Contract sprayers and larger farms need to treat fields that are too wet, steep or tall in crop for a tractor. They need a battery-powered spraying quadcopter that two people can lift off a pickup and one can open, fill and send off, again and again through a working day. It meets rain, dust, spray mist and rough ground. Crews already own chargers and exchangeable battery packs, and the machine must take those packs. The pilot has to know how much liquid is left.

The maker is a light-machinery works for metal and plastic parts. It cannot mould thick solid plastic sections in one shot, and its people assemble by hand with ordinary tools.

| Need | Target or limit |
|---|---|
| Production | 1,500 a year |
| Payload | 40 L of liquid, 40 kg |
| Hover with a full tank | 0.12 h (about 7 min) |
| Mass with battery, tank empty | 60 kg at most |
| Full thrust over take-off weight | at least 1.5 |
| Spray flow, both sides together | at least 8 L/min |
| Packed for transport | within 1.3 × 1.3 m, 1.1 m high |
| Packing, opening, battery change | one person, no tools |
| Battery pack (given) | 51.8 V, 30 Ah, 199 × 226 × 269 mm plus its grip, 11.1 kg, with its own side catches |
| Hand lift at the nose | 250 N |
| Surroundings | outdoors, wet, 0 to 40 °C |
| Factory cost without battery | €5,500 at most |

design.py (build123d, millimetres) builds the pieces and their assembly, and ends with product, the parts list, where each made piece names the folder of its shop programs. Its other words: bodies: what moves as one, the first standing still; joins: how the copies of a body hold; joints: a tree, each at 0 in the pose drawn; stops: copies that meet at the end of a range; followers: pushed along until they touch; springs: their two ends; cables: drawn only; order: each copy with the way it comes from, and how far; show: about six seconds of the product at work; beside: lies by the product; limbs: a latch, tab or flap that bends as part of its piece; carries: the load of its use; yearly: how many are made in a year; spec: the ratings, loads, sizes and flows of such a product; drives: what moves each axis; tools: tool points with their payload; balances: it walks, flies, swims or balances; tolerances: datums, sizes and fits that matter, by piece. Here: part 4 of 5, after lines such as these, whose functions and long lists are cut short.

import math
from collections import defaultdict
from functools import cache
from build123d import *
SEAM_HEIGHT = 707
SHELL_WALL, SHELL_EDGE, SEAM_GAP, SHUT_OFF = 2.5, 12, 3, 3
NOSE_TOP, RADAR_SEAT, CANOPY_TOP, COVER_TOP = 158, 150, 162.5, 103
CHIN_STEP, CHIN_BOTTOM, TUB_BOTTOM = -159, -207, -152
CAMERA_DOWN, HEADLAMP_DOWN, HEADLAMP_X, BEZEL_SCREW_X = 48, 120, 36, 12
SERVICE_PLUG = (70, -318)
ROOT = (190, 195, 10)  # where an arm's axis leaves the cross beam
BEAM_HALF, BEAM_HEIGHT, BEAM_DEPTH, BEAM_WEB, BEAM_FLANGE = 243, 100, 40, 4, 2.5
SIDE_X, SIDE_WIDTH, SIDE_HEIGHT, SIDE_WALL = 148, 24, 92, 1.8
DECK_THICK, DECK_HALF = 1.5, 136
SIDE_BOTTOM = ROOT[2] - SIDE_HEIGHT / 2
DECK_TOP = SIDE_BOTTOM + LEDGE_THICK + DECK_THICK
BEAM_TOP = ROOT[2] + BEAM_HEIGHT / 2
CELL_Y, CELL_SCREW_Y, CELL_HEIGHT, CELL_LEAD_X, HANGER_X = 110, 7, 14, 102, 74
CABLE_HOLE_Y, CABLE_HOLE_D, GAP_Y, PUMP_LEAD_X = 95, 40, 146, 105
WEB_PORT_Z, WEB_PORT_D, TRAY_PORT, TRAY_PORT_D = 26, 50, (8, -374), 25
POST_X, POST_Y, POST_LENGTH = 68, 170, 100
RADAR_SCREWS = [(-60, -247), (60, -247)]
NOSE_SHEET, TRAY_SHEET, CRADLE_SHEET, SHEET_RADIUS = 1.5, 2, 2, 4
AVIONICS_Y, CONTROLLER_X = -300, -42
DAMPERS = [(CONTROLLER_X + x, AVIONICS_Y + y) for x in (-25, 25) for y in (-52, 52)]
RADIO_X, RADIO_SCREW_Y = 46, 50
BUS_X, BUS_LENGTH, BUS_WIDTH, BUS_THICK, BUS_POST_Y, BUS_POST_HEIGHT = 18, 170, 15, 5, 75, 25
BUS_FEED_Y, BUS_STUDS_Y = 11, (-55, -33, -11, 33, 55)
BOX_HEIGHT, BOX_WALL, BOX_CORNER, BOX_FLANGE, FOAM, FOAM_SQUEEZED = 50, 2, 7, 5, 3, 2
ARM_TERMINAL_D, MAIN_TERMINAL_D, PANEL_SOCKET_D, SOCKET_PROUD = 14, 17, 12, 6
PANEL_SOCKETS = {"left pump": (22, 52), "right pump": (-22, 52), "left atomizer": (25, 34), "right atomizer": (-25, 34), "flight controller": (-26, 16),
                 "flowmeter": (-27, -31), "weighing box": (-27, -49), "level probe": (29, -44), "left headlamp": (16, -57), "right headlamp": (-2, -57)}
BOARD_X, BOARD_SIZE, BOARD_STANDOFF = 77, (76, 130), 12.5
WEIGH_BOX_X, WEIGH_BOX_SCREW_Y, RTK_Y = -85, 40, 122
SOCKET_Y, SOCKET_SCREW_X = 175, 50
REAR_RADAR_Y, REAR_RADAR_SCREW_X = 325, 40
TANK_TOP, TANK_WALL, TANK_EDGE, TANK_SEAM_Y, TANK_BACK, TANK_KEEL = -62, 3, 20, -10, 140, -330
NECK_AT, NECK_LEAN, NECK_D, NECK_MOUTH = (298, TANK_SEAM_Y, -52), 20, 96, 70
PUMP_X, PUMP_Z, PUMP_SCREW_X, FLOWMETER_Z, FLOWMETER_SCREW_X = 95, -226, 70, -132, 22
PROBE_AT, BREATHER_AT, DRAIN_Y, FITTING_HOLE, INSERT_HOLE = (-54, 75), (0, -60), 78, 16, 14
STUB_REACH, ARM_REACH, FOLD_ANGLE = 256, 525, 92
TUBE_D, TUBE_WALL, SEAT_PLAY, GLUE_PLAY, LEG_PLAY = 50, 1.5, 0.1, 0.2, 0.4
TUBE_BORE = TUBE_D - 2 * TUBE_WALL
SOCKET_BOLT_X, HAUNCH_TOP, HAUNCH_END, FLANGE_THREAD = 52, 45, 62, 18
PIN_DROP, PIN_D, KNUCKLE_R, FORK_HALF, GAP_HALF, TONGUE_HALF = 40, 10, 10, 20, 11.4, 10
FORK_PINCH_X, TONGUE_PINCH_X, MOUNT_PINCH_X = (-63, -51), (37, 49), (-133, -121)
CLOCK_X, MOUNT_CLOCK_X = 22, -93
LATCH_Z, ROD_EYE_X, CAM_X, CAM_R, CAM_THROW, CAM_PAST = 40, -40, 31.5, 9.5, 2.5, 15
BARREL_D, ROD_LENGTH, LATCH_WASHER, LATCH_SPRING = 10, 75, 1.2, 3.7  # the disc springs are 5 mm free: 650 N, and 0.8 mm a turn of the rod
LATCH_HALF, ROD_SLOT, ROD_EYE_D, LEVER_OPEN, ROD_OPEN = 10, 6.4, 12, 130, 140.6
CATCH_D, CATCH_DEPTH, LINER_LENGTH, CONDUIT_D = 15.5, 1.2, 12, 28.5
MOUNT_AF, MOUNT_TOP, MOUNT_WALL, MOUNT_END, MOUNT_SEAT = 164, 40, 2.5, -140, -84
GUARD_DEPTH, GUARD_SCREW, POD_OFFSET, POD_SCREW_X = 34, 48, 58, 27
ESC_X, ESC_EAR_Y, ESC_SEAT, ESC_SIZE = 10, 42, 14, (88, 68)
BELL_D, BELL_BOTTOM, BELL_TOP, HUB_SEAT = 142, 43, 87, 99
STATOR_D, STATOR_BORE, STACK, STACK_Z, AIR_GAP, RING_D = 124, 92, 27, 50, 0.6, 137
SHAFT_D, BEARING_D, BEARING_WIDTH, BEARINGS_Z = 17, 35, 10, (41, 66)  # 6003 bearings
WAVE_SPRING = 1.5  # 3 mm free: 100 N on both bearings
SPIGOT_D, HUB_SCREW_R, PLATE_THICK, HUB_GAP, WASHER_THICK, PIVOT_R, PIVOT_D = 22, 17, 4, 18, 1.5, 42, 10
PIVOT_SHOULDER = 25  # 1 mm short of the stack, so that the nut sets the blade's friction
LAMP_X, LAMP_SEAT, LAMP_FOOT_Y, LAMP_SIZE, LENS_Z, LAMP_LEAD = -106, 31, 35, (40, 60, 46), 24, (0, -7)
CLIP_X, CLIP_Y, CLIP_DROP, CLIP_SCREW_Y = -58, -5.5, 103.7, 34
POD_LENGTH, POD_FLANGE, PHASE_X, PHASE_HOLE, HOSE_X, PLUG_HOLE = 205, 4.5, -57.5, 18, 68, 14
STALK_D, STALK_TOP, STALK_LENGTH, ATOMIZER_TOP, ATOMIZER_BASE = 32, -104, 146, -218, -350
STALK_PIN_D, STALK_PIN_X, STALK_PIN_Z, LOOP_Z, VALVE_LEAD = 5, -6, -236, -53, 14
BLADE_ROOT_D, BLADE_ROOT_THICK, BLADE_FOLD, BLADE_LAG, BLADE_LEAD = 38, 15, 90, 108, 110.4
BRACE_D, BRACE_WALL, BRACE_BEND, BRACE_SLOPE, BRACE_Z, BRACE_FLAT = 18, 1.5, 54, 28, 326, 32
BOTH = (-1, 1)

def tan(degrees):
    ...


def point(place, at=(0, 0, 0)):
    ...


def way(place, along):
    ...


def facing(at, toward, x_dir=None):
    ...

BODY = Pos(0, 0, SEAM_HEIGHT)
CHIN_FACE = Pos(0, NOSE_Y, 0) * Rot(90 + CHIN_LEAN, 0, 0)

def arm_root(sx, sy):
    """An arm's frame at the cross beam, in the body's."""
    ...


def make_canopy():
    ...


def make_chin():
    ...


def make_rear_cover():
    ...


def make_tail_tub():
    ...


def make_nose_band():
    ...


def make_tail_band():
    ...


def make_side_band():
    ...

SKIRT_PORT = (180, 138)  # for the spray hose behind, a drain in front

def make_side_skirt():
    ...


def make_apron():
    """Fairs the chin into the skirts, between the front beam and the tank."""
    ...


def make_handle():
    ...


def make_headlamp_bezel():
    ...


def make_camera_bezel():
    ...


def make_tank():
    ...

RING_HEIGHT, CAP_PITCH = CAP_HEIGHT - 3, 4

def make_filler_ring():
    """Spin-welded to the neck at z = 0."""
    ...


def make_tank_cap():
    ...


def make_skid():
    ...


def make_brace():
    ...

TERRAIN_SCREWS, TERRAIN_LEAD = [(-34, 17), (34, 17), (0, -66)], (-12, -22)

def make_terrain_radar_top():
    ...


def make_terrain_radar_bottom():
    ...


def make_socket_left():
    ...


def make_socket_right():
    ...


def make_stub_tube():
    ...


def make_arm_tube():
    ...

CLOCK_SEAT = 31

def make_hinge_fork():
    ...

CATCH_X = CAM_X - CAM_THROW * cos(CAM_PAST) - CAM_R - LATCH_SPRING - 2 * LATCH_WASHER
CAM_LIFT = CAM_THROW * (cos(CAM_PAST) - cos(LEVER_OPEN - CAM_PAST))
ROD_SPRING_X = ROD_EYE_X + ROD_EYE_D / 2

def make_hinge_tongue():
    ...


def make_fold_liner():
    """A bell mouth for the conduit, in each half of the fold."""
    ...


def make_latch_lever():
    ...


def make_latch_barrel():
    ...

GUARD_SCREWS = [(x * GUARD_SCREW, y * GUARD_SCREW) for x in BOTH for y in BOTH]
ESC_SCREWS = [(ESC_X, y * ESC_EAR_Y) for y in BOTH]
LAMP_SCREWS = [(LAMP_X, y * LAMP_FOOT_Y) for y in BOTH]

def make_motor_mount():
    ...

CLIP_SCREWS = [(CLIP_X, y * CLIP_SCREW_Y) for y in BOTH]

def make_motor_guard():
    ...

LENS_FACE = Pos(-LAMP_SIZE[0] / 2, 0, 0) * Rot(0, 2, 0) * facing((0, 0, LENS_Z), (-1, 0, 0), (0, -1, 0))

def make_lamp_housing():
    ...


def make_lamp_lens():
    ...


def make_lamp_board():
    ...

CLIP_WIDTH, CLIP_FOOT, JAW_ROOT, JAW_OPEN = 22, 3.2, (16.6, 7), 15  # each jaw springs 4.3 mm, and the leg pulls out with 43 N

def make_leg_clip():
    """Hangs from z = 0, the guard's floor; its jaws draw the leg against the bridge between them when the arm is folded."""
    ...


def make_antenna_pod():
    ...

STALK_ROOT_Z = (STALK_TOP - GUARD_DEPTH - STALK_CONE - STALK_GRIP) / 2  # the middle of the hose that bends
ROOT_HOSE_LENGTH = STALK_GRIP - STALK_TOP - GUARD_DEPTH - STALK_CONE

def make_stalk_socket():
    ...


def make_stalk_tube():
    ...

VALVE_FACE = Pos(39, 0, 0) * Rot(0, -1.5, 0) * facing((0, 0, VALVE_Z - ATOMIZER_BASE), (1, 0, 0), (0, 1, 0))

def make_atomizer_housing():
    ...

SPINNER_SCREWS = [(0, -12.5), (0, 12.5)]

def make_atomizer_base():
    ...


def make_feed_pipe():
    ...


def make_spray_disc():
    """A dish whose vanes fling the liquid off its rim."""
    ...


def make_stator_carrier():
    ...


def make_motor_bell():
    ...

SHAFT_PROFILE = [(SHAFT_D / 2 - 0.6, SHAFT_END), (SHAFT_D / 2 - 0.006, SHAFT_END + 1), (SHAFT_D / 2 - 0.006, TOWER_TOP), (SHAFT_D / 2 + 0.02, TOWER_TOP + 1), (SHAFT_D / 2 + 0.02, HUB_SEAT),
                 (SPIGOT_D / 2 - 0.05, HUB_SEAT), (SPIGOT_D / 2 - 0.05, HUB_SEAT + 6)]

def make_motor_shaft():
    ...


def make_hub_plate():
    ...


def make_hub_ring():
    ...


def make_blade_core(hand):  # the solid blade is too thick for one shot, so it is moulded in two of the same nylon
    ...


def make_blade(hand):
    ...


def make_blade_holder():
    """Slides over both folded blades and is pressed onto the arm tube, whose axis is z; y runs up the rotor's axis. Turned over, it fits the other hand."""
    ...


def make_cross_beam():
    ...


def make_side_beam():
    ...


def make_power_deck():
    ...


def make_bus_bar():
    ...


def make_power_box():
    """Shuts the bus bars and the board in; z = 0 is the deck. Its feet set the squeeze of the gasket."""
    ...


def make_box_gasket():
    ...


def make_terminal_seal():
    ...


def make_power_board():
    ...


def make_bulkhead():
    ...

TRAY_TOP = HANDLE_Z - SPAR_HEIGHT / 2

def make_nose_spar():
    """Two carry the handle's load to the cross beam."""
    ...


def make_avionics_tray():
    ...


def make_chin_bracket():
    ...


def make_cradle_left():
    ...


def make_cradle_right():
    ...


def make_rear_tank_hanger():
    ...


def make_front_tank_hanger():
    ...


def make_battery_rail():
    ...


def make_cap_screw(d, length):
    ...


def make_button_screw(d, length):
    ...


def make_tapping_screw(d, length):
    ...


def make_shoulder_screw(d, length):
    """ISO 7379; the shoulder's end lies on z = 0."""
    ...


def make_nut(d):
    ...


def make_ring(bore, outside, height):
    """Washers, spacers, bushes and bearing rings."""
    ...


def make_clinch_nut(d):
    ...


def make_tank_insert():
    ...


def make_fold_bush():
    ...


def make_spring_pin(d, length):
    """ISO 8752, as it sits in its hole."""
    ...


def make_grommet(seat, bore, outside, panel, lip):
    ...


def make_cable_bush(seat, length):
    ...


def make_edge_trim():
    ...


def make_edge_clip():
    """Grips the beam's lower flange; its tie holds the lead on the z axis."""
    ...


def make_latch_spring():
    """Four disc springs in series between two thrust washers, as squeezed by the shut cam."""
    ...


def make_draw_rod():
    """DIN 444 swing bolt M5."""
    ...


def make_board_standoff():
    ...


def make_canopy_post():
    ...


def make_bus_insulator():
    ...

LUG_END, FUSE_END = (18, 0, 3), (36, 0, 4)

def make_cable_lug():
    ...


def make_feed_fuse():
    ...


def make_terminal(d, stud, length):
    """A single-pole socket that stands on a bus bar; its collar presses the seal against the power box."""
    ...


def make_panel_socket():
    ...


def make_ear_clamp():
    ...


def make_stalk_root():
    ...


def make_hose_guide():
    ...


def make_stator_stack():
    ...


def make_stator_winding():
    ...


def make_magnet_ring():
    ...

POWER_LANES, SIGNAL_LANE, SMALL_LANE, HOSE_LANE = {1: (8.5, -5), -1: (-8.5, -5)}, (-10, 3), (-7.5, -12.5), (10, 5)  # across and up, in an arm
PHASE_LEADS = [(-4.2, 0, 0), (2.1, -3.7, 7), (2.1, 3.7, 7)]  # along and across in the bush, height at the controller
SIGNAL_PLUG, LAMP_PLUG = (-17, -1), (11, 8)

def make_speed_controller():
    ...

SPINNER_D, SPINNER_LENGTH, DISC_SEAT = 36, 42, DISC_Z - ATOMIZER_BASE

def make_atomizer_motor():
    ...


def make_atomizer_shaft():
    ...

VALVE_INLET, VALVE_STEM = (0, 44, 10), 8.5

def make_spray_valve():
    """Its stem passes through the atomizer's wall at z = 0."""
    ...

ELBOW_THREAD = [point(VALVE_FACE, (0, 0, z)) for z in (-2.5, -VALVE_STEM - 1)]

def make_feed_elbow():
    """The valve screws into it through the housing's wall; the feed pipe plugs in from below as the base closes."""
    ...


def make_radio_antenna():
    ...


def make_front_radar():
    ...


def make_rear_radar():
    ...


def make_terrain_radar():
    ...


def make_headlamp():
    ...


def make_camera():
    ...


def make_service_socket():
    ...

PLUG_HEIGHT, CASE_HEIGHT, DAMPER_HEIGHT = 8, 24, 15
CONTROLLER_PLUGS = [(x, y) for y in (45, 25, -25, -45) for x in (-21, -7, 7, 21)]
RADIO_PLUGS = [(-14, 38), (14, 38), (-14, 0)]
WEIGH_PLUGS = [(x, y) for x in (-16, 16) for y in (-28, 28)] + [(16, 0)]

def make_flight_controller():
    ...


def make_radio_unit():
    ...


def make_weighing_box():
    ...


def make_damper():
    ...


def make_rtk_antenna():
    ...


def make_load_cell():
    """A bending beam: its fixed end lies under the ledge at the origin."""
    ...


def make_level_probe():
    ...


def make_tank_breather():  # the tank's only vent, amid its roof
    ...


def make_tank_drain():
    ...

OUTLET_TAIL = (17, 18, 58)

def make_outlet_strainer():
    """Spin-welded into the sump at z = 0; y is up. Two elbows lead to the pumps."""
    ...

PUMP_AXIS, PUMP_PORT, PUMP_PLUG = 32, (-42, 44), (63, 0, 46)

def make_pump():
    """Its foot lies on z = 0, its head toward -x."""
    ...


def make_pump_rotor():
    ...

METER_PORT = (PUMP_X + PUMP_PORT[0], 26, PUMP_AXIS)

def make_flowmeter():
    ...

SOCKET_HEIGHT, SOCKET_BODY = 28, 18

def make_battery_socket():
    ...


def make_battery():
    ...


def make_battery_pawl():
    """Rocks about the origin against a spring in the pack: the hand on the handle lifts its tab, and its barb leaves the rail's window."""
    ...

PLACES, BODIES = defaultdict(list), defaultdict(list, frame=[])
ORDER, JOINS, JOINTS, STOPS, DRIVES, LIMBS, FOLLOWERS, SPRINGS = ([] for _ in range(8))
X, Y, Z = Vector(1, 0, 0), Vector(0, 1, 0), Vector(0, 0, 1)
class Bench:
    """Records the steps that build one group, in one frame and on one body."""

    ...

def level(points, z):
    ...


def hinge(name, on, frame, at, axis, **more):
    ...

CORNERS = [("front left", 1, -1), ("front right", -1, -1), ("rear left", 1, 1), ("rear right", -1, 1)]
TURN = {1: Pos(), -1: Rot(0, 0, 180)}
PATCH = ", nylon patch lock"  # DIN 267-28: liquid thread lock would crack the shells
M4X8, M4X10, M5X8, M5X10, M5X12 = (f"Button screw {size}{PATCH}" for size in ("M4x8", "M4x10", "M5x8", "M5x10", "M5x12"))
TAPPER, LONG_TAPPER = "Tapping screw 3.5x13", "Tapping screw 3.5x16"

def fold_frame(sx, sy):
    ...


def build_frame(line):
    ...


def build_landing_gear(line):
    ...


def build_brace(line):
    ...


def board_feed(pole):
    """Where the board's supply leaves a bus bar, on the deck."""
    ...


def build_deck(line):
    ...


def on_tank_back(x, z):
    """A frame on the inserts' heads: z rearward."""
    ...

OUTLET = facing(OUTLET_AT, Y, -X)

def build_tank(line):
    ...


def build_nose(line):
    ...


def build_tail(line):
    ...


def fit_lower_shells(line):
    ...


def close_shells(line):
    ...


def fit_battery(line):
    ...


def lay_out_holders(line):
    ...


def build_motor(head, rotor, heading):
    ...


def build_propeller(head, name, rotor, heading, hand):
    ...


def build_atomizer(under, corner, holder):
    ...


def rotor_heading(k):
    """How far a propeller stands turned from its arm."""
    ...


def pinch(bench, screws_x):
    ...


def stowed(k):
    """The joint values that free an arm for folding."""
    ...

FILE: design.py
def build_arm(k, rest, stub, skid):
    name, sx, sy = CORNERS[k]
    arm, rotor, rod, lever, spring = (f"{name} {part}" for part in ("arm", "rotor", "draw rod", "latch lever", "latch spring"))
    root = Bench(fold_frame(sx, sy), steps=ORDER)
    fork = root.put("Hinge fork", Pos(), X, 80, (stub, "clamp"))
    root.fasten(M5X8, [(-CLOCK_X, CLOCK_SEAT, 0)], Y)
    pinch(root, FORK_PINCH_X)
    root.put("Fold liner", facing((-0.3, 0, 0), -X), X, 20, (fork, "glue"))

    outer = Bench(root.frame, arm)
    pipe = outer.put("Arm tube")
    tongue = outer.put("Hinge tongue", Pos(), -X, 65, (pipe, "clamp"))
    outer.fasten(M5X8, [(CLOCK_X, CLOCK_SEAT, 0)], Y)
    pinch(outer, TONGUE_PINCH_X)
    outer.put("Fold liner", facing((0.3, 0, 0), X), -X, 20, (tongue, "glue"))
    for side in BOTH:
        outer.fasten("Fold bush", [(0, side * TONGUE_HALF, -PIN_DROP)], side * Y, 15, (tongue, "press"))
    head = outer.at(Pos(ARM_REACH, 0, 0))
    mount = head.put("Motor mount", Pos(), X, 65, (pipe, "clamp"))
    head.fasten(M5X8, [(MOUNT_CLOCK_X, 0, -CLOCK_SEAT)], -Z)
    pinch(head, MOUNT_PINCH_X)
    head.fasten("Cable sleeve", [(MOUNT_CLOCK_X, 0, CLOCK_SEAT - 9)], Z, 15, (mount, "glue"))
    head.fasten("Phase bush", [(PHASE_X, 0, MOUNT_TOP - 4)], Z, 15, (mount, "glue"))
    build_motor(head, rotor, rotor_heading(k))
    head.put("Speed controller", Pos(ESC_X, 0, ESC_SEAT), -Z)
    head.fasten(M4X10, level(ESC_SCREWS, ESC_SEAT - 3), -Z)
    head.put("Motor guard", Pos(), -Z, 50)
    head.fasten(M4X10, level(GUARD_SCREWS, -2.5), -Z, 45)
    clip = head.put("Leg clip", Pos(CLIP_X, 0, -GUARD_DEPTH) * TURN[sx * sy], -Z)
    head.fasten(LONG_TAPPER, level(CLIP_SCREWS, -GUARD_DEPTH - CLIP_FOOT), -Z)
    lamp = Bench(head.frame * Pos(LAMP_X, 0, LAMP_SEAT), arm)
    housing, face = lamp.put("Lamp housing"), lamp.at(LENS_FACE)
    face.put("Lamp board", join=(housing, "glue"))  # the lamp is changed as a whole
    face.put("Front lamp lens" if sy < 0 else "Rear lamp lens", join=(housing, "glue"))
    head.take(name + " lamp", lamp, Z, 60)
    head.fasten(M4X10, level(LAMP_SCREWS, LAMP_SEAT + 2.5), Z)
    under = head.at(Pos(0, sx * sy * POD_OFFSET, 0))
    if sy < 0:
        pod = Bench(under.frame * Pos(0, 0, -GUARD_DEPTH), arm)
        pod.put("Radio antenna", Pos(), Z, 190, (pod.put("Antenna pod"), "glue"))
        under.take(name + " antenna", pod, -Z, 30)
    else:
        holder = under.put("Stalk socket", Pos(0, 0, -GUARD_DEPTH), -Z)
    under.fasten(LONG_TAPPER, [(x * POD_SCREW_X, 0, -GUARD_DEPTH - POD_FLANGE) for x in BOTH], -Z)
    if sy > 0:
        build_atomizer(under, name, holder)
    root.take(arm, outer, X, 40)
    root.fasten("Fold pin", [(0, -FORK_HALF, -PIN_DROP)], Y, 60)
    root.fasten("Lock nut M8", [(0, -FORK_HALF, -PIN_DROP)], -Y)

    latch = Bench(root.frame * Pos(CAM_X, 0, LATCH_Z), rod)
    cam = latch.at(body=lever).put("Latch lever")
    latch.put("Latch barrel", Pos(), Y)
    draw = Bench(root.frame * Pos(0, 0, LATCH_Z), rod)
    bolt = draw.put("Draw rod", Pos(ROD_EYE_X, 0, 0))
    coil = draw.put("Rod spring", facing((ROD_SPRING_X, 0, 0), X), X, 72)  # keeps the disc springs at the cam, so they leave the recess as it opens
    catch = draw.at(body=spring).put("Latch spring", facing((CATCH_X, 0, 0), X), X, 25)
    latch.steps.extend([{"group": rod, "steps": draw.steps}, {"put": ["@" + rod], "path": [way(root.frame, -14 * X), way(root.frame, -30 * Z)]}])
    ORDER.extend([{"group": name + " latch", "steps": latch.steps}, {"put": [f"@{name} latch"], "path": [way(root.frame, 3 * X), way(root.frame, 40 * Z)]}])
    root.fasten("Rod pin", [(ROD_EYE_X, -LATCH_HALF, LATCH_Z)], Y, join=(fork, "press"))

    hinge(rod, "frame", root.frame, (ROD_EYE_X, 0, LATCH_Z), -Y, range=[0, ROD_OPEN], after={lever: LEVER_OPEN}, holds_by="hand")  # only on its way: at either end it rests by its weight
    hinge(lever, rod, root.frame, (CAM_X, 0, LATCH_Z), Y, range=[0, LEVER_OPEN], holds_by=[catch, cam])
    hinge(spring, rod, root.frame, (CATCH_X, 0, LATCH_Z), X, type="slide", range=[0, CAM_LIFT])
    FOLLOWERS.append({"joint": spring, "between": [catch, cam], "toward": 1})
    SPRINGS.append({"copy": coil, "from": [rod, point(draw.frame, (ROD_SPRING_X, 0, 0))], "to": [spring, point(draw.frame, (CATCH_X, 0, 0))]})
    hinge(arm, "frame", root.frame, (0, 0, -PIN_DROP), Y, range=[0, FOLD_ANGLE], after=stowed(k), holds_by=[catch, tongue])  # spread; folded, the leg clip holds it
    STOPS.extend([{"joint": arm, "at": 0, "between": [tongue, fork]}, {"joint": arm, "at": FOLD_ANGLE, "between": [clip, skid]},
                  {"joint": lever, "at": 0, "between": [cam, stub]}, {"joint": rod, "at": ROD_OPEN, "between": [cam, rest]}])
    for letter, side in zip("ab", BOTH):
        jaw, place, y, z = f"{name} clip jaw {letter}", PLACES["Leg clip"][-1], CLIP_Y + side * JAW_ROOT[0], GUARD_DEPTH - CLIP_DROP + JAW_ROOT[1]
        LIMBS.append({"name": jaw, "of": clip, "box": [[-CLIP_WIDTH, y - 10, z - 40], [CLIP_WIDTH, y + 10, z]],
                      "at": point(place, (0, y, z)), "axis": way(place, side * X), "range": [0, JAW_OPEN]})
        FOLLOWERS.append({"joint": jaw, "between": [jaw, skid], "toward": -1})
    build_propeller(Bench(head.frame, arm, ORDER), name, rotor, rotor_heading(k), sx * sy)


def build():
    line = Bench(BODY, steps=ORDER)
    build_frame(line)
    build_deck(line)
    build_nose(line)
    build_tail(line)
    fit_lower_shells(line)
    roots, skids = build_landing_gear(line)
    build_tank(line)
    build_brace(line)
    for k, (_, sx, sy) in enumerate(CORNERS):
        build_arm(k, *roots[sx, sy], skids[sx])
    close_shells(line)
    fit_battery(line)
    lay_out_holders(line)


build()


# ---------------------------------------------------------------- cables and hoses

CABLES = []
RED, SHEATH, HOSE, CONDUIT = "red rubber", "black rubber", "clear", "black plastic"
BOARD_PLUGS = {"supply": (0, 13), "left pump": (22, 50), "right pump": (-22, 50), "left atomizer": (25, 34), "right atomizer": (-25, 34), "flight controller": (-26, 18),
               "flowmeter": (-27, -34), "weighing box": (-27, -46), "level probe": (29, -46), "left headlamp": (14, -57), "right headlamp": (2, -57)}
IN_CONDUIT = {POWER_LANES[1]: (3.7, -3), (-SIGNAL_LANE[0], SIGNAL_LANE[1]): (6, 4), (-SMALL_LANE[0], SMALL_LANE[1]): (1, -9), HOSE_LANE: (2.5, 5.8)}  # the lanes draw together at the fold
CONDUIT_ENDS = (-140, 90)  # tied to the loom, it slides in the stub and pushes the loom back as the arm is spread
LOOM_Z = 80  # over the front beam
SLACK_X, SLACK_Z = 98, 96  # each arm's loom stands in a loop under the canopy: folding draws 45 to 75 mm from it


def cable(d, finish, *corners):
    """Straight runs with bends of three diameters. A corner is a point of the body, or (body, frame, point)."""
    corners = [c if isinstance(c, tuple) and isinstance(c[0], str) else ("frame", BODY, c) for c in corners]
    owners, points = [c[0] for c in corners], [point(c[1], c[2]) for c in corners]
    runs = [b - a for a, b in zip(points, points[1:])]
    wish = [0, *(3.1 * d * tan(a.get_angle(b) / 2) for a, b in zip(runs, runs[1:])), 0]
    room = [min(1, (run.length - 0.5) / (wish[k] + wish[k + 1] + 1e-6)) for k, run in enumerate(runs)]
    through = [[owners[0], points[0], runs[0].normalized()]]
    for k in range(1, len(runs)):
        reach = wish[k] * min(room[k - 1:k + 1])
        for run, side in ((runs[k - 1], -1), (runs[k], 1))[reach < 0.3:]:
            through.append([owners[k], points[k] + run.normalized() * (side * reach), run.normalized()])
    CABLES.append({"d": d, "finish": finish, "through": [*through, [owners[-1], points[-1], runs[-1].normalized()]]})


def riser(at, z):
    return [tuple(at), (*tuple(at)[:2], z)]


def box_socket(x, y, z):
    return riser((x, y, DECK_TOP + BOX_HEIGHT + SOCKET_PROUD), z)


def board_plug(name, z):
    return box_socket(BOARD_X + PANEL_SOCKETS[name][0], PANEL_SOCKETS[name][1], z)


def board_header(name):
    return Vector(BOARD_PLUGS[name]) + Vector(BOARD_X, 0, DECK_TOP + BOARD_STANDOFF + 1.6)


def box_plug(foot, plug, z):
    return riser(Vector(foot) + Vector(*plug, CASE_HEIGHT + PLUG_HEIGHT), z)


def controller_plug(k, z):
    return box_plug((CONTROLLER_X, AVIONICS_Y, TRAY_TOP + DAMPER_HEIGHT), CONTROLLER_PLUGS[k], z)


def radio_plug(k, z):
    return box_plug((RADIO_X, AVIONICS_Y, TRAY_TOP), RADIO_PLUGS[k], z)


def weighing_plug(k, z):
    return box_plug((WEIGH_BOX_X, 0, DECK_TOP), WEIGH_PLUGS[k], z)


def through_window(start):
    """From a plug in the nose, back over the front beam."""
    x, _, z = start[-1]
    return [*start, (max(-54, min(x, 54)), -160, z)]


def wire_arm(k):
    name, sx, sy = CORNERS[k]
    arm, root, fold, side = name + " arm", arm_root(sx, sy), fold_frame(sx, sy), sx * sy
    head = lambda *points, body=arm: [(body, fold * Pos(ARM_REACH, 0, 0), p) for p in points]
    face, throat = ESC_X - ESC_SIZE[0] / 2 - 2, MOUNT_SEAT + 8
    signal_lane, small_lane, hose_lane = ((-side * across, up) for across, up in (SIGNAL_LANE, SMALL_LANE, HOSE_LANE))

    def over_fold(across, up):
        return [(arm if x > 0 else "frame", fold, (x, across, up)) for x in (CONDUIT_ENDS[0], -LINER_LENGTH, LINER_LENGTH, CONDUIT_ENDS[1])]

    def in_arm(across, up):
        """From the cross beam, past the bolt's sleeve and through the conduit."""
        near, high = IN_CONDUIT[abs(across), up]
        return [*(point(root, (x, across, up)) for x in (-8, SOCKET_BOLT_X + 10)), *over_fold(math.copysign(near, across), high)]

    def lane(across, up, height=None, end=None):
        """From the top of the loop, through the side beam and the arm to the motor mount."""
        y, z, fall, onward = sy * CABLE_HOLE_Y + sx * max(-10, min(across, 10)), ROOT[2] + up, sx * (SLACK_X + up), in_arm(across, up)
        loop = [(fall, y, height)] if height else [(sx * 66, y, SLACK_Z + up), (fall, y, SLACK_Z + up)]
        return [*loop, (fall, y, z), (onward[0].X, y, z), *onward, *head((throat, *(end or (across, up))))]

    cable(CONDUIT_D, CONDUIT, *over_fold(0, 0))
    for pole, colour in ((1, RED), (-1, SHEATH)):
        near = pole == sx
        across, up = POWER_LANES[-side if near else side]
        height = 68 if near else 68 + 4 * sx
        cable(7, colour, *box_socket(pole * BUS_X, sy * BUS_STUDS_Y[3 if near else 4], height), *lane(across, up, height), *head((face, across, up)))
    height = LOOM_Z + 5 * (sy > 0)
    bypass = [(sx * 44, -140, height), (sx * 44, 40, height)] if sy > 0 else [(sx * 50, -146, height)] if sx > 0 else []
    cable(4, SHEATH, *through_window(controller_plug((3, 0, 2, 1)[k], height)), *bypass, *lane(*signal_lane, end=SIGNAL_PLUG), *head((face, *SIGNAL_PLUG)))
    for x, y, z in PHASE_LEADS:
        cable(7, SHEATH, *head((face, y, z), (PHASE_X + x, y, z), (PHASE_X + x, y, STACK_Z - 5)))
    lamp = point(Pos(LAMP_X, 0, LAMP_SEAT) * LENS_FACE, (*LAMP_LEAD, 0))
    cable(3, SHEATH, *head((face, *LAMP_PLUG), (-66, *LAMP_PLUG), (throat - 2, 0, LAMP_PLUG[1]), (MOUNT_CLOCK_X, 0, LAMP_PLUG[1]), (MOUNT_CLOCK_X, 0, lamp.Z), lamp))
    round_controller = lambda s, z: head((-25, s * POD_OFFSET, -10), (0, s * POD_OFFSET, -10), (0, s * POD_OFFSET, z))
    if sy < 0:
        start = through_window(radio_plug(sx > 0, LOOM_Z - 6))
        cable(3, SHEATH, *start, *([(-44, -142, LOOM_Z - 6)] if sx < 0 else []), *lane(*small_lane), *round_controller(side, -GUARD_DEPTH - 20))
        return
    stalk = lambda *points: head(*points, body=name + " stalk")
    pod_y, motor_top = side * POD_OFFSET, ATOMIZER_BASE + SPINNER_LENGTH
    valve = Pos(0, pod_y, ATOMIZER_BASE) * VALVE_FACE
    cable(5, SHEATH, *board_plug(name[5:] + " atomizer", 56), *([(36, 72, 56)] if sx < 0 else []), *lane(*small_lane, 56), *round_controller(-side, LOOP_Z),
          *head((0, pod_y, LOOP_Z), (0, pod_y, STALK_ROOT_Z + 12)), *stalk((0, pod_y, STALK_TOP), (0, pod_y, motor_top + PLUG_HEIGHT)))
    coil = point(valve, (0, VALVE_LEAD, 0))
    cable(3, SHEATH, *stalk((9, pod_y, motor_top), (9, pod_y, coil.Z), coil))
    # The hose stays outside the electrics' bay: it hangs under the rear beam and rises through the skirt.
    outlet, inlet, onward = Vector(sx * METER_PORT[0], TANK_BACK + 1.5 + METER_PORT[2], FLOWMETER_Z + METER_PORT[1]), point(valve, VALVE_INLET), in_arm(*hose_lane)
    port = sx * SKIRT_PORT[0], SKIRT_PORT[1]
    cable(10, HOSE, *riser(outlet, -66), (sx * 125, outlet.Y - 4, -72), (port[0], port[1] + 5, -72), (*port, -42), (*port, onward[0].Z), *onward,
          *head((throat - 60, -side * 15, 8), (throat, -side * 15, 8), (-48, -side * 15, 24), (-20, -side * 10, 24), (HOSE_X, 0, 24), (HOSE_X, 0, -45)), *stalk((inlet.X, pod_y, -112), inlet))


def wire_tank():
    pipe_y, port_x = TANK_BACK + 1.5 + PUMP_AXIS, METER_PORT[0]
    for name, side in (("left pump", 1), ("right pump", -1)):
        tail = point(OUTLET, (-side * OUTLET_TAIL[0], *OUTLET_TAIL[1:]))
        suction = (side * port_x, pipe_y, PUMP_Z - PUMP_PORT[1])
        cable(12, HOSE, *riser(tail, tail.Z + 21), *riser(suction, suction[2] - 21)[::-1])
        cable(12, HOSE, (side * port_x, pipe_y, PUMP_Z + PUMP_PORT[1]), (side * port_x, pipe_y, FLOWMETER_Z - METER_PORT[1]))
        x, z, plug = side * PUMP_LEAD_X, 46, point(on_tank_back(side * PUMP_X, PUMP_Z), PUMP_PLUG)
        aside = [(side * 72, 80, z)] if side > 0 else [(40, 80, z), (side * 72, 80, z)]
        cable(5, SHEATH, *board_plug(name, z), *aside, (side * 72, 122, z), (x, GAP_Y, z), (x, GAP_Y, -130), *riser(plug + side * 22 * X, -185)[::-1], plug)
    cable(3, SHEATH, *board_plug("flowmeter", 40), (40, -14, 40), (40, 64, 40), (22, 84, 40), (22, 130, 40), (8, GAP_Y + 2, 40), (8, GAP_Y + 2, FLOWMETER_Z + 14))
    cable(3, SHEATH, *board_plug("weighing box", 36), (34, -23, 36), (-40, -23, 36), *weighing_plug(4, 36)[::-1])
    cable(3, SHEATH, *board_plug("level probe", 36), (66, 24, 36), (-40, 24, 36), *riser((*PROBE_AT, TANK_TOP + 8), 36)[::-1])
    for k, (x, y) in enumerate(WEIGH_PLUGS[:4]):
        sx, sy, low = math.copysign(1, x), math.copysign(1, y), DECK_TOP + 9
        across = [(60, sy * 98, low), (WEIGH_BOX_X + x, sy * 98, low)] if sx > 0 else []
        cable(3, SHEATH, *riser((sx * CELL_LEAD_X, sy * CELL_Y, SIDE_BOTTOM), low), *across, *riser((WEIGH_BOX_X + x, sy * 54, low), 14), *weighing_plug(k, 14)[::-1])


def wire_body():
    socket_z = BEAM_TOP + SOCKET_BODY / 2
    for pole, colour in ((1, RED), (-1, SHEATH)):
        cable(13, colour, *box_socket(pole * BUS_X, pole * BUS_FEED_Y, 85), (pole * 26, 80, 85), (pole * 28, 125, socket_z), (pole * 28, SOCKET_Y - 14, socket_z))
        lug, pin = Pos(0, 0, DECK_TOP) * board_feed(pole), board_header("supply") + pole * 3.6 * X
        start = point(lug, FUSE_END if pole > 0 else LUG_END)
        ahead = start + way(lug, X) * (12 if pole > 0 else 5.4)
        cable(3.6, colour, start, ahead, *([] if pole > 0 else [(50, ahead.Y, ahead.Z)]), *riser(pin, start.Z)[::-1])
    for name, (x, y) in PANEL_SOCKETS.items():
        cable(4, SHEATH, board_header(name), (BOARD_X + x, y, DECK_TOP + BOX_HEIGHT - SOCKET_PROUD))
    cable(5, SHEATH, *through_window(controller_plug(7, LOOM_Z + 11)), (40, -140, LOOM_Z + 11), *board_plug("flight controller", LOOM_Z + 11)[::-1])
    cable(3, SHEATH, *through_window(controller_plug(10, LOOM_Z + 24)), (-14, 60, LOOM_Z + 24), (-14, 110, socket_z), (-14, SOCKET_Y - 14, socket_z))
    for k, sy in ((6, -1), (5, 1)):
        start = through_window(controller_plug(k, LOOM_Z + 11))
        x, _, z = start[-1]
        cable(3, SHEATH, *start, (x, sy * RTK_Y, z), (x, sy * RTK_Y, 0), (-5, sy * RTK_Y, 0))
    pod = Vector(*TERRAIN_LEAD, BRACE_Z - SEAM_HEIGHT + 10 + PLUG_HEIGHT)
    for k, x, end in ((8, -8, [(-8, GAP_Y + 2, -100), (-8, 166, -118), (-8, 166, TUB_BOTTOM - 18), (-8, REAR_RADAR_Y - 42, TUB_BOTTOM - 18)]),
                      (9, 0, [(0, GAP_Y + 2, -90), (0, 158, -110), (0, 158, -160), (0, GAP_Y, -200), (0, GAP_Y - 2, -300), (-90, 126, -352), (-90, pod.Y, -352), *riser(pod, -352)[::-1]])):
        start = through_window(controller_plug(k, LOOM_Z + 18))
        cable(3, SHEATH, *start, (x - 20, -110, LOOM_Z + 18), (x - 20, 130, LOOM_Z + 18), (x, GAP_Y, LOOM_Z + 18), *end)
    cable(4, SHEATH, *controller_plug(4, 118), *riser((0, RADAR_SCREWS[0][1], RADAR_SEAT), 118)[::-1])
    cable(4, SHEATH, *controller_plug(11, 66), *radio_plug(2, 66)[::-1])
    port = lambda x, y, low, high: [(TRAY_PORT[0] + x, TRAY_PORT[1] + 22 + y, low), *riser((TRAY_PORT[0] + x, TRAY_PORT[1] + y, -12), high)]
    cable(3, SHEATH, point(CHIN_FACE, (0, -CAMERA_DOWN, -SHELL_WALL - 20)), *port(-5, 0, -38, 64), *controller_plug(15, 64)[::-1])
    cable(4, SHEATH, *riser((*SERVICE_PLUG, CHIN_BOTTOM + 14), -130), *port(3, -5, -50, 74), *controller_plug(14, 74)[::-1])
    for name, side in (("left headlamp", 1), ("right headlamp", -1)):
        up = port(2 * side, 5, -60, WEB_PORT_Z)
        cable(3, SHEATH, *(point(CHIN_FACE, (side * HEADLAMP_X, -HEADLAMP_DOWN, z)) for z in (0, -24)), *up, (up[1][0], -150, WEB_PORT_Z),
              (44 + 2 * side, -110, 42), *board_plug(name, 42)[::-1])


for corner in range(4):
    wire_arm(corner)
wire_tank()
wire_body()

# ---------------------------------------------------------------- pieces

def made(material, finish, *names, **more):
    return {name: {"folder": name.lower().replace(" ", "_"), "material": material, "finish": finish, **more} for name in names}


def thread(d, start, end, male=False, pitch=None):
    return {"male": male, "d": d, "pitch": pitch or {3: 0.5, 4: 0.7, 5: 0.8, 6: 1, 8: 1.25}[d], "from": start, "to": end}


def tapped(d, points, z0, z1):
    return [thread(d, (x, y, z0), (x, y, z1)) for x, y in points]


def unit(name, material, finish, grams, threads=()):
    return {"bought": name, "material": material, "finish": finish, "grams": grams, **({"threads": threads} if threads else {})}


BLACK, WHITE, BLACK_PAINT, STAINLESS = "#18191b plastic", "white plastic", "#18191b paint", "stainless steel"
MOTOR_KIT = "frameless outrunner motor kit, stator 124 x 27, 60 KV, 51.8 V, 13 N m, sensorless"
SPINNER = "sealed brushless motor 3642 with sensorless driver, 51.8 V 200 W, 10000 rpm"
PUMP = "diaphragm pump with brushless motor and driver, 51.8 V 110 W, 8 L/min, 4 bar, with union nuts"
BEARING = "sealed stainless ball bearing 6003 2RS C3, 17 x 35 x 10"
PACK = "lithium battery 14S 51.8 V 30 Ah with BMS protection, thermistor, fuse, switch and two sprung pawls"
PIECES = {
    **made("aluminium 6061-T6", "black anodised", "Cross beam", "Side beam", "Nose spar", "Hub plate", "Hub ring"),
    **made("aluminium 7075-T6", "black anodised", "Stub tube", "Arm tube"),
    **made("aluminium 6061-T6", BLACK_PAINT, "Skid", "Brace"),
    **made("aluminium 6061-T6", "black anodised", "Stalk tube", "Latch lever"),
    **made("aluminium A356", BLACK_PAINT, "Socket left", "Socket right", "Hinge fork", "Hinge tongue"),
    **made("aluminium A380", BLACK_PAINT, "Motor mount", "Motor bell", "Stator carrier", "Atomizer base"),
    **made("aluminium 5052-H32", "aluminium", "Power deck", "Bulkhead", "Avionics tray", "Chin bracket", "Cradle left", "Cradle right", "Front tank hanger", "Rear tank hanger"),
    **made("stainless steel 303", STAINLESS, "Motor shaft", "Latch barrel"),
    **made("copper", "tin", "Bus bar"),
    **made("acetal (POM)", BLACK, "Battery rail", "Spray disc", "Leg clip"),
    **made("ASA", WHITE, "Canopy", "Chin", "Rear cover", "Tail tub", "Side skirt", "Apron"),
    **made("ASA", BLACK, "Headlamp bezel", "Camera bezel", "Lamp housing", "Antenna pod", "Terrain radar top", "Terrain radar bottom"),
    **made("PA6-GF30", BLACK, "Handle", "Motor guard", "Stalk socket", "Atomizer housing", "Blade CCW", "Blade CW", "Blade core CCW", "Blade core CW"),
    **made("rubber EPDM", "black rubber", "Nose band", "Tail band", "Side band"),
    **made("PA6", BLACK, "Fold liner"),
    **made("PC-ABS V0", BLACK, "Power box"),
    **made("foam", "black rubber", "Box gasket", "Terminal seal", "Blade holder"),  # closed-cell
    **made("stainless steel 316", STAINLESS, "Feed pipe"),
    **made("PC", "clear green", "Front lamp lens", folder="lamp_lens"),
    **made("PC", "clear red", "Rear lamp lens", folder="lamp_lens"),
    **made("HDPE", "#e9eadb plastic", "Tank"),
    **made("FR4", "green", "Power board", "Lamp board"),
    "Stator stack": unit(MOTOR_KIT, "electrical steel", "steel", 660),
    "Stator winding": unit(MOTOR_KIT, "copper", "copper", 270),
    "Magnet ring": unit(MOTOR_KIT, "steel with neodymium magnets", "nickel", 470),
    "Bearing outer ring": unit(BEARING, STAINLESS, STAINLESS, 29),
    "Bearing inner ring": unit(BEARING, STAINLESS, STAINLESS, 10),
    "Bearing spacer": unit("bearing spacer sleeve 17.1 x 21 x 15, ground faces", STAINLESS, STAINLESS, 14),
    "Wave spring": unit("wave spring washer for bearings, 28 x 34.5, 3 free, 100 N at 1.5", "stainless steel 301", STAINLESS, 1.2),
    "Speed controller": unit("potted FOC speed controller 14S 120 A, 200 A peak, finned, with sealed sockets and 12 V lamp output, set to 2500 rpm at most", "aluminium", "black anodised", 410),
    "Atomizer motor": unit(SPINNER, "aluminium", "black anodised", 142, tapped(3, SPINNER_SCREWS, 0, 7)),
    "Atomizer shaft": unit(SPINNER, STAINLESS, STAINLESS, 23, [thread(5, (0, 0, DISC_SEAT + 1), (0, 0, DISC_SEAT - 8), True)]),
    "Spray valve": unit("anti-drip solenoid valve 12 V 2 W, 5 L/min at 1 bar, bulkhead M12x1, with union nut", "PP", BLACK, 55, [thread(12, (0, 0, 0), (0, 0, -VALVE_STEM), True, 1)]),
    "Feed elbow": unit("push-in elbow, M12x1 female to 8 mm tube, FKM seals", "PP", BLACK, 6, [thread(12, *ELBOW_THREAD, pitch=1)]),
    "Stalk root": unit(f"silicone hose coupling 31.5 x 38 x {ROOT_HOSE_LENGTH}, 40 Shore A, with two stainless ear clamps", "silicone", "black rubber", 31),
    "Ear clamp": unit("stepless ear clamp 38 x 7", STAINLESS, STAINLESS, 5),
    "Hose guide": unit("stand-off cable tie with a loop for 10 mm hose", "PA6", BLACK, 2),
    "Pump": unit(PUMP, "PP", BLACK, 435),
    "Pump rotor": unit(PUMP, STAINLESS, STAINLESS, 35),
    "Flowmeter": unit("two-channel flowmeter 0.3 to 10 L/min, CAN, with union nuts", "PP", BLACK, 150),
    "Outlet strainer": unit("spin-weld tank outlet with screw-off 50 mesh strainer and two elbows with union nuts", "HDPE", "dark grey plastic", 80),
    "Filler ring": unit("spin-weld filler ring, thread 96 x 4", "HDPE", BLACK, 62, [thread(NECK_D, (0, 0, 0), (0, 0, RING_HEIGHT), True, CAP_PITCH)]),
    "Tank cap": unit("closed sprayer tank cap 96 x 4 with FKM gasket", "HDPE", BLACK, 48, [thread(NECK_D, (0, 0, 1), (0, 0, RING_HEIGHT), pitch=CAP_PITCH)]),
    "Level probe": unit("spin-weld float level probe, 300 long", "HDPE", WHITE, 40),
    "Tank breather": unit("spin-weld breather with liquid-tight membrane, 30 L/min", "HDPE", WHITE, 5),
    "Tank drain": unit("spin-weld drain boss with screw cap, 11 bore", "HDPE", WHITE, 6),
    "Load cell": unit("sealed single-point load cell 50 kg", "aluminium", "aluminium", 60, tapped(5, [(0, y * CELL_SCREW_Y) for y in BOTH], 0, -CELL_HEIGHT)),
    "Weighing box": unit("load cell junction box with amplifier, CAN", "PC-ABS", BLACK, 90, tapped(4, [(0, y * WEIGH_BOX_SCREW_Y) for y in BOTH], 0, 11)),
    "Flight controller": unit("agricultural flight controller with IMU, compass, RTK receiver and backup cell, 30 to 61 V 20 W", "aluminium", "black anodised", 260,
                              tapped(4, [(x - CONTROLLER_X, y - AVIONICS_Y) for x, y in DAMPERS], 0, 11)),
    "Radio unit": unit("control and video link 2.4 GHz, 12 V 4 W, external antennas", "aluminium", "black anodised", 110, tapped(4, [(0, y * RADIO_SCREW_Y) for y in BOTH], 0, 11)),
    "Radio antenna": unit("dipole antenna 2.4 GHz with centring collar", "ABS", BLACK, 18),
    "RTK antenna": unit("helical RTK antenna on a mast", "ABS", BLACK, 45, tapped(5, [(0, 0)], 0, 12)),
    "Front radar": unit("imaging obstacle radar 24 GHz, 12 V 8 W", "PC", "#3b3a37 plastic", 480),
    "Rear radar": unit("obstacle radar 24 GHz, 12 V 2 W", "PC", "dark grey plastic", 150, tapped(4, [(x * REAR_RADAR_SCREW_X, 0) for x in BOTH], 0, -10)),
    "Terrain radar": unit("terrain radar module 77 GHz, 12 V 2 W", "PC", BLACK, 45),
    "Camera": unit("FPV camera 720p, 140 degrees, 12 V 1 W", "ABS", "chrome", 22),
    "Headlamp": unit("sealed LED spot 12 V 3 W", "PC", "#e4e6e0 plastic", 25),
    "Service socket": unit("sealed USB panel socket M12x1 with cap", "PA6", BLACK, 10, [thread(12, (0, 0, 0), (0, 0, -14), True, 1)]),
    "Battery": unit(PACK, "PC-ABS", "dark grey plastic", 11060),
    "Battery pawl": unit(PACK, "PA6-GF30", BLACK, 20),
    "Battery socket": unit("potted twin-blade battery socket 400 A, 700 A for 30 s, with CAN and presence pins", "PA6-GF30", BLACK, 190),
    "Cable lug": unit("tinned copper cable lug 2.5 mm2, M5", "copper", "tin", 3),
    "Feed fuse": unit("bolt-on fuse link 20 A 80 V with M5 eye and crimp barrel", "copper", BLACK, 7),
    "Arm terminal": unit("keyed single-pole power socket IP67, 120 A, 200 A peak, stud M5", "copper", "orange plastic", 14, [thread(5, (0, 0, 0), (0, 0, -7), True)]),
    "Main terminal": unit("keyed single-pole power socket IP67, 350 A, 700 A for 30 s, stud M8", "copper", "orange plastic", 34, [thread(8, (0, 0, 0), (0, 0, -16), True)]),
    "Panel socket": unit("keyed round panel socket IP67, 12 mm, 8 A 63 V, with lead, for potting in", "PA6", BLACK, 4),
    "Bus insulator": unit("bus bar insulator M5 x 25", "bakelite", "red plastic", 10, tapped(5, [(0, 0)], 0, 10) + tapped(5, [(0, 0)], BUS_POST_HEIGHT, BUS_POST_HEIGHT - 10)),
    "Damper": unit("rubber buffer mount 15 x 15 M4, stud and tapped hole", "silicone on steel", "black rubber", 7,
                   [thread(4, (0, 0, 0), (0, 0, 8)), thread(4, (0, 0, DAMPER_HEIGHT), (0, 0, DAMPER_HEIGHT + 8), True)]),
    "Board standoff": unit("self-clinching standoff M3 x 14, 5.4 barrel", "aluminium", "aluminium", 0.7, tapped(3, [(0, 0)], 0, BOARD_STANDOFF)),
    "Canopy post": unit("hexagon standoff M5 x 100, male and female", "aluminium", "aluminium", 23,
                        [thread(5, (0, 0, 0), (0, 0, -10), True), thread(5, (0, 0, POST_LENGTH), (0, 0, POST_LENGTH - 14))]),
    "Tank insert": unit("spin-weld boss with a blind stainless insert M6", "HDPE", WHITE, 7, tapped(6, [(0, 0)], 1.5, -14)),
    "Bolt sleeve": unit("nylon spacer sleeve 6.2 x 9 x 46", "PA6", BLACK, 1.8),
    "Fold pin": unit("shoulder screw 10 x 40, M8, ISO 7379", STAINLESS, "blackened steel", 39, [thread(8, (0, 0, 0), (0, 0, -13), True)]),
    "Blade bolt": unit("shoulder screw 10 x 25, M8, ISO 7379", STAINLESS, STAINLESS, 30, [thread(8, (0, 0, 0), (0, 0, -13), True)]),
    "Fold bush": unit("flanged plain bush 10 x 12 x 10, flange 18, plastic", "filled PA6", "dark grey plastic", 0.7),
    "Blade bush": unit("wrapped composite bush 10 x 12 x 15", "bronze with PTFE", "bronze", 3.8),
    "Friction washer": unit("self-adhesive nylon friction washer 10.5 x 30 x 1.5", "PA6", BLACK, 1.1),
    "Retaining washer": unit("washer DIN 440 M6, 6.6 x 22 x 2", STAINLESS, STAINLESS, 5),
    "Draw rod": unit("swing bolt DIN 444 M5 x 75" + PATCH, STAINLESS, STAINLESS, 14, [thread(5, (ROD_LENGTH - 16, 0, 0), (ROD_LENGTH, 0, 0), True)]),
    "Rod pin": unit("slotted spring pin ISO 8752 5 x 20, heavy duty", STAINLESS, STAINLESS, 1.8),
    "Rod spring": unit("compression spring 0.5 x 6.1 x 56, 0.15 N/mm", "stainless steel 301", STAINLESS, 0.6),
    "Latch spring": unit("pre-assembled stack of four disc springs and two thrust washers, 15 outside, 5.2 bore, 800 N", "stainless steel 301", STAINLESS, 6.4),
    "Stalk pin": unit("slotted spring pin ISO 8752 5 x 40, heavy duty", STAINLESS, STAINLESS, 3.7),
    "Deck grommet": unit("split rubber grommet for a 14 mm hole, 14 x 5, 1.5 mm panel", "rubber", "black rubber", 1.2),
    "Blind grommet": unit("blind rubber grommet for a 50 mm hole, 4 mm panel", "rubber EPDM", "black rubber", 12),
    "Tray grommet": unit("rubber grommet for a 25 mm hole, 25 x 19, 2 mm panel", "rubber", "black rubber", 3),
    "Beam bush": unit("nylon cable bush for a 40 mm hole, 25 long", "PA6", BLACK, 4.8),
    "Web bush": unit("nylon cable bush for a 50 mm hole", "PA6", BLACK, 1.7),
    "Phase bush": unit("rubber cable bush 16 x 18 x 4", "silicone", "black rubber", 0.3),
    "Edge trim": unit("rubber edge trim for 1.5 mm sheet, 100 long", "rubber EPDM", "black rubber", 2),
    "Edge clip": unit("edge clip with cable tie, for edges of 1 to 3 mm", "PA6", BLACK, 1.2),
    "Cable sleeve": unit("rubber cable bush 3.2 x 5 x 9", "rubber", "black rubber", 0.1),
    "Thin nut M12": {"bought": "ISO4035 M12x1"},
}
STANDARDS = {"Cap screw": "ISO4762", "Button screw": "ISO7380", "Tapping screw": "TAPPING", "Lock nut": "ISO7040", "Clinch nut": "CLINCH"}
PIECES.update({name: {"bought": name.split(",")[0].replace(kind, standard), "material": STAINLESS, "finish": STAINLESS}
               for name in PLACES for kind, standard in STANDARDS.items() if name.startswith(kind)})

# Threads that the machines cut
PIECES["Latch barrel"]["threads"] = [thread(5, (-BARREL_D / 2, 0, 0), (BARREL_D / 2, 0, 0))]

# The fits of tubes and motor, as bands on the sizes drawn
TOLERANCES = {
    **{name: {"features": [{"at": [x, 0, TUBE_D / 2], "size": "h9"}]} for name, x in (("Stub tube", -100), ("Arm tube", 100))},
    "Stator carrier": {"features": [{"at": [0, 0, z + BEARING_WIDTH / 2], "size": "JS6"} for z in BEARINGS_Z]},
    "Motor bell": {"features": [{"at": [0, 0, BELL_TOP], "d": SHAFT_D, "size": "JS6"}]},
    "Motor shaft": {"features": [{"at": [r, 0, z + 10], "size": "js6"} for r, z in (SHAFT_PROFILE[1], SHAFT_PROFILE[3])]},
}


def copies(name, piece):
    return [place * piece for place in PLACES[name]]


if __name__ == "__main__":
    assembly = Compound(children=[
        *copies("Cross beam", make_cross_beam()),  # Cross beam
        *copies("Side beam", make_side_beam()),  # Side beam
        *copies("Nose spar", make_nose_spar()),  # Nose spar
        *copies("Hub plate", make_hub_plate()),  # Hub plate
        *copies("Hub ring", make_hub_ring()),  # Hub ring
        *copies("Stub tube", make_stub_tube()),  # Stub tube

        *copies("Arm tube", make_arm_tube()),  # Arm tube
        *copies("Skid", make_skid()),  # Skid
        *copies("Brace", make_brace()),  # Brace
        *copies("Stalk tube", make_stalk_tube()),  # Stalk tube
        *copies("Latch lever", make_latch_lever()),  # Latch lever
        *copies("Socket left", make_socket_left()),  # Socket left
        *copies("Socket right", make_socket_right()),  # Socket right
        *copies("Hinge fork", make_hinge_fork()),  # Hinge fork
        *copies("Hinge tongue", make_hinge_tongue()),  # Hinge tongue
        *copies("Motor mount", make_motor_mount()),  # Motor mount
        *copies("Motor bell", make_motor_bell()),  # Motor bell
        *copies("Stator carrier", make_stator_carrier()),  # Stator carrier
        *copies("Power deck", make_power_deck()),  # Power deck
        *copies("Bulkhead", make_bulkhead()),  # Bulkhead
        *copies("Avionics tray", make_avionics_tray()),  # Avionics tray
        *copies("Chin bracket", make_chin_bracket()),  # Chin bracket
        *copies("Cradle left", make_cradle_left()),  # Cradle left
        *copies("Cradle right", make_cradle_right()),  # Cradle right
        *copies("Front tank hanger", make_front_tank_hanger()),  # Front tank hanger
        *copies("Rear tank hanger", make_rear_tank_hanger()),  # Rear tank hanger
        *copies("Motor shaft", make_motor_shaft()),  # Motor shaft
        *copies("Latch barrel", make_latch_barrel()),  # Latch barrel
        *copies("Bus bar", make_bus_bar()),  # Bus bar
        *copies("Battery rail", make_battery_rail()),  # Battery rail
        *copies("Spray disc", make_spray_disc()),  # Spray disc
        *copies("Canopy", make_canopy()),  # Canopy
        *copies("Chin", make_chin()),  # Chin
        *copies("Rear cover", make_rear_cover()),  # Rear cover
        *copies("Tail tub", make_tail_tub()),  # Tail tub
        *copies("Side skirt", make_side_skirt()),  # Side skirt
        *copies("Headlamp bezel", make_headlamp_bezel()),  # Headlamp bezel
        *copies("Camera bezel", make_camera_bezel()),  # Camera bezel
        *copies("Lamp housing", make_lamp_housing()),  # Lamp housing
        *copies("Antenna pod", make_antenna_pod()),  # Antenna pod
        *copies("Terrain radar top", make_terrain_radar_top()),  # Terrain radar top
        *copies("Terrain radar bottom", make_terrain_radar_bottom()),  # Terrain radar bottom
        *copies("Handle", make_handle()),  # Handle
        *copies("Motor guard", make_motor_guard()),  # Motor guard
        *copies("Stalk socket", make_stalk_socket()),  # Stalk socket
        *copies("Atomizer housing", make_atomizer_housing()),  # Atomizer housing
        *copies("Atomizer base", make_atomizer_base()),  # Atomizer base
        *copies("Blade CCW", make_blade(1)),  # Blade CCW
        *copies("Blade CW", make_blade(-1)),  # Blade CW
        *copies("Blade core CCW", make_blade_core(1)),  # Blade core CCW
        *copies("Blade core CW", make_blade_core(-1)),  # Blade core CW
        *copies("Nose band", make_nose_band()),  # Nose band
        *copies("Tail band", make_tail_band()),  # Tail band
        *copies("Side band", make_side_band()),  # Side band
        *copies("Leg clip", make_leg_clip()),  # Leg clip
        *copies("Apron", make_apron()),  # Apron
        *copies("Fold liner", make_fold_liner()),  # Fold liner
        *copies("Power box", make_power_box()),  # Power box
        *copies("Box gasket", make_box_gasket()),  # Box gasket
        *copies("Terminal seal", make_terminal_seal()),  # Terminal seal
        *copies("Blade holder", make_blade_holder()),  # Blade holder
        *copies("Feed pipe", make_feed_pipe()),  # Feed pipe
        *copies("Front lamp lens", make_lamp_lens()),  # Front lamp lens
        *copies("Rear lamp lens", make_lamp_lens()),  # Rear lamp lens
        *copies("Tank", make_tank()),  # Tank
        *copies("Power board", make_power_board()),  # Power board
        *copies("Lamp board", make_lamp_board()),  # Lamp board
        *copies("Stator stack", make_stator_stack()),  # Stator stack
        *copies("Stator winding", make_stator_winding()),  # Stator winding
        *copies("Magnet ring", make_magnet_ring()),  # Magnet ring
        *copies("Bearing outer ring", make_ring(23, BEARING_D, BEARING_WIDTH)),  # Bearing outer ring
        *copies("Bearing inner ring", make_ring(SHAFT_D, 22.8, BEARING_WIDTH)),  # Bearing inner ring
        *copies("Bearing spacer", make_ring(SHAFT_D + 0.1, 21, BEARINGS_Z[1] - BEARINGS_Z[0] - BEARING_WIDTH)),  # Bearing spacer
        *copies("Wave spring", make_ring(28, 34.5, WAVE_SPRING)),  # Wave spring
        *copies("Speed controller", make_speed_controller()),  # Speed controller
        *copies("Atomizer motor", make_atomizer_motor()),  # Atomizer motor
        *copies("Atomizer shaft", make_atomizer_shaft()),  # Atomizer shaft
        *copies("Spray valve", make_spray_valve()),  # Spray valve
        *copies("Feed elbow", make_feed_elbow()),  # Feed elbow
        *copies("Stalk root", make_stalk_root()),  # Stalk root
        *copies("Ear clamp", make_ear_clamp()),  # Ear clamp
        *copies("Hose guide", make_hose_guide()),  # Hose guide
        *copies("Pump", make_pump()),  # Pump
        *copies("Pump rotor", make_pump_rotor()),  # Pump rotor
        *copies("Flowmeter", make_flowmeter()),  # Flowmeter
        *copies("Outlet strainer", make_outlet_strainer()),  # Outlet strainer
        *copies("Filler ring", make_filler_ring()),  # Filler ring
        *copies("Tank cap", make_tank_cap()),  # Tank cap
        *copies("Level probe", make_level_probe()),  # Level probe
        *copies("Tank breather", make_tank_breather()),  # Tank breather
        *copies("Tank drain", make_tank_drain()),  # Tank drain
        *copies("Load cell", make_load_cell()),  # Load cell
        *copies("Weighing box", make_weighing_box()),  # Weighing box
        *copies("Flight controller", make_flight_controller()),  # Flight controller
        *copies("Radio unit", make_radio_unit()),  # Radio unit
        *copies("Radio antenna", make_radio_antenna()),  # Radio antenna
        *copies("RTK antenna", make_rtk_antenna()),  # RTK antenna
        *copies("Front radar", make_front_radar()),  # Front radar
        *copies("Rear radar", make_rear_radar()),  # Rear radar
        *copies("Terrain radar", make_terrain_radar()),  # Terrain radar
        *copies("Camera", make_camera()),  # Camera
        *copies("Headlamp", make_headlamp()),  # Headlamp
        *copies("Service socket", make_service_socket()),  # Service socket
        *copies("Battery", make_battery()),  # Battery
        *copies("Battery socket", make_battery_socket()),  # Battery socket
        *copies("Cable lug", make_cable_lug()),  # Cable lug
        *copies("Feed fuse", make_feed_fuse()),  # Feed fuse
        *copies("Arm terminal", make_terminal(ARM_TERMINAL_D, 5, 7)),  # Arm terminal
        *copies("Main terminal", make_terminal(MAIN_TERMINAL_D, 8, 16)),  # Main terminal
        *copies("Panel socket", make_panel_socket()),  # Panel socket
        *copies("Battery pawl", make_battery_pawl()),  # Battery pawl
        *copies("Bus insulator", make_bus_insulator()),  # Bus insulator
        *copies("Damper", make_damper()),  # Damper
        *copies("Board standoff", make_board_standoff()),  # Board standoff
        *copies("Canopy post", make_canopy_post()),  # Canopy post
        *copies("Tank insert", make_tank_insert()),  # Tank insert
        *copies("Bolt sleeve", make_ring(6.2, 9, TUBE_BORE - 1)),  # Bolt sleeve
        *copies("Fold pin", make_shoulder_screw(PIN_D, 2 * FORK_HALF)),  # Fold pin
        *copies("Blade bolt", make_shoulder_screw(PIVOT_D, PIVOT_SHOULDER)),  # Blade bolt
        *copies("Fold bush", make_fold_bush()),  # Fold bush
        *copies("Blade bush", make_ring(PIVOT_D + 0.02, PIVOT_D + 2, BLADE_ROOT_THICK)),  # Blade bush
        *copies("Friction washer", make_ring(10.5, 30, WASHER_THICK)),  # Friction washer
        *copies("Retaining washer", make_ring(6.6, 22, 2)),  # Retaining washer
        *copies("Draw rod", make_draw_rod()),  # Draw rod
        *copies("Rod pin", make_spring_pin(5, 20)),  # Rod pin
        *copies("Rod spring", make_ring(5.1, 6.1, CATCH_X - ROD_SPRING_X)),  # Rod spring
        *copies("Latch spring", make_latch_spring()),  # Latch spring
        *copies("Stalk pin", make_spring_pin(STALK_PIN_D, 40)),  # Stalk pin
        *copies("Deck grommet", make_grommet(PLUG_HOLE, 5, 18, DECK_THICK, 1.8)),  # Deck grommet
        *copies("Blind grommet", make_grommet(WEB_PORT_D, 0, 56, BEAM_WEB, 1.5)),  # Blind grommet
        *copies("Tray grommet", make_grommet(TRAY_PORT_D, 19, 31, TRAY_SHEET, 2)),  # Tray grommet
        *copies("Beam bush", make_cable_bush(CABLE_HOLE_D, SIDE_WIDTH + 1)),  # Beam bush
        *copies("Web bush", make_cable_bush(WEB_PORT_D, BEAM_WEB - 0.2)),  # Web bush
        *copies("Phase bush", make_ring(PHASE_HOLE - 2, PHASE_HOLE, 4)),  # Phase bush
        *copies("Edge trim", make_edge_trim()),  # Edge trim
        *copies("Edge clip", make_edge_clip()),  # Edge clip
        *copies("Cable sleeve", make_ring(3.2, 5, 9)),  # Cable sleeve
        *copies("Thin nut M12", make_nut(12)),  # Thin nut M12
        *copies("Clinch nut M6", make_clinch_nut(6)),  # Clinch nut M6
        *copies("Clinch nut M5", make_clinch_nut(5)),  # Clinch nut M5
        *copies("Button screw M4x8, nylon patch lock", make_button_screw(4, 8)),  # Button screw M4x8, nylon patch lock
        *copies("Button screw M5x10, nylon patch lock", make_button_screw(5, 10)),  # Button screw M5x10, nylon patch lock
        *copies("Cap screw M6x16, thread lock", make_cap_screw(6, 16)),  # Cap screw M6x16, thread lock
        *copies("Lock nut M6", make_nut(6)),  # Lock nut M6
        *copies("Cap screw M3x8, nylon patch lock", make_cap_screw(3, 8)),  # Cap screw M3x8, nylon patch lock
        *copies("Button screw M4x10, nylon patch lock", make_button_screw(4, 10)),  # Button screw M4x10, nylon patch lock
        *copies("Cap screw M5x16, thread lock", make_cap_screw(5, 16)),  # Cap screw M5x16, thread lock
        *copies("Clinch nut M4", make_clinch_nut(4)),  # Clinch nut M4
        *copies("Cap screw M6x12, thread lock", make_cap_screw(6, 12)),  # Cap screw M6x12, thread lock
        *copies("Button screw M5x12, nylon patch lock", make_button_screw(5, 12)),  # Button screw M5x12, nylon patch lock
        *copies("Tapping screw 3.5x13", make_tapping_screw(3.5, 13)),  # Tapping screw 3.5x13
        *copies("Cap screw M6x120", make_cap_screw(6, 120)),  # Cap screw M6x120
        *copies("Cap screw M5x20, thread lock", make_cap_screw(5, 20)),  # Cap screw M5x20, thread lock
        *copies("Cap screw M8x30, thread lock", make_cap_screw(8, 30)),  # Cap screw M8x30, thread lock
        *copies("Cap screw M8x20, thread lock", make_cap_screw(8, 20)),  # Cap screw M8x20, thread lock
        *copies("Cap screw M6x25, thread lock", make_cap_screw(6, 25)),  # Cap screw M6x25, thread lock
        *copies("Button screw M6x45", make_button_screw(6, 45)),  # Button screw M6x45
        *copies("Button screw M5x8, nylon patch lock", make_button_screw(5, 8)),  # Button screw M5x8, nylon patch lock
        *copies("Tapping screw 3.5x16", make_tapping_screw(3.5, 16)),  # Tapping screw 3.5x16
        *copies("Lock nut M8", make_nut(8)),  # Lock nut M8
        *copies("Cap screw M5x35, thread lock", make_cap_screw(5, 35)),  # Cap screw M5x35, thread lock
        *copies("Lock nut M5", make_nut(5)),  # Lock nut M5
        *copies("Button screw M5x16, nylon patch lock", make_button_screw(5, 16)),  # Button screw M5x16, nylon patch lock
    ])

FOLDED = {joint: value for k in range(4) for joint, value in stowed(k).items()}
SPIN = {f"{name} rotor": FOLDED[f"{name} rotor"] + sx * sy * 720 for name, sx, sy in CORNERS}

product = {
    "name": "Agricultural spraying quadcopter drone",
    "yearly": 1500,
    "pieces": PIECES,
    "bodies": BODIES,
    "joins": JOINS,
    "joints": sorted(JOINTS, key=lambda joint: (joint["on"] != "frame") + joint["on"].endswith("rotor")),
    "stops": STOPS,
    "limbs": LIMBS,
    "followers": FOLLOWERS,
    "springs": SPRINGS,
    "drives": DRIVES,  # a rotor hovers on 220 N at 1850 rpm and 12 N m, and gives 402 N at 2500 rpm and 22 N m
    "balances": True,
    "beside": [f"Blade holder-{k}" for k in range(1, 5)],
    "tools": [{"on": "Tank-1", "at": [0, 0, SEAM_HEIGHT + TANK_TOP], "payload_kg": 40}],
    "carries": [{"on": ["Tank-1"], "newtons": 400}],
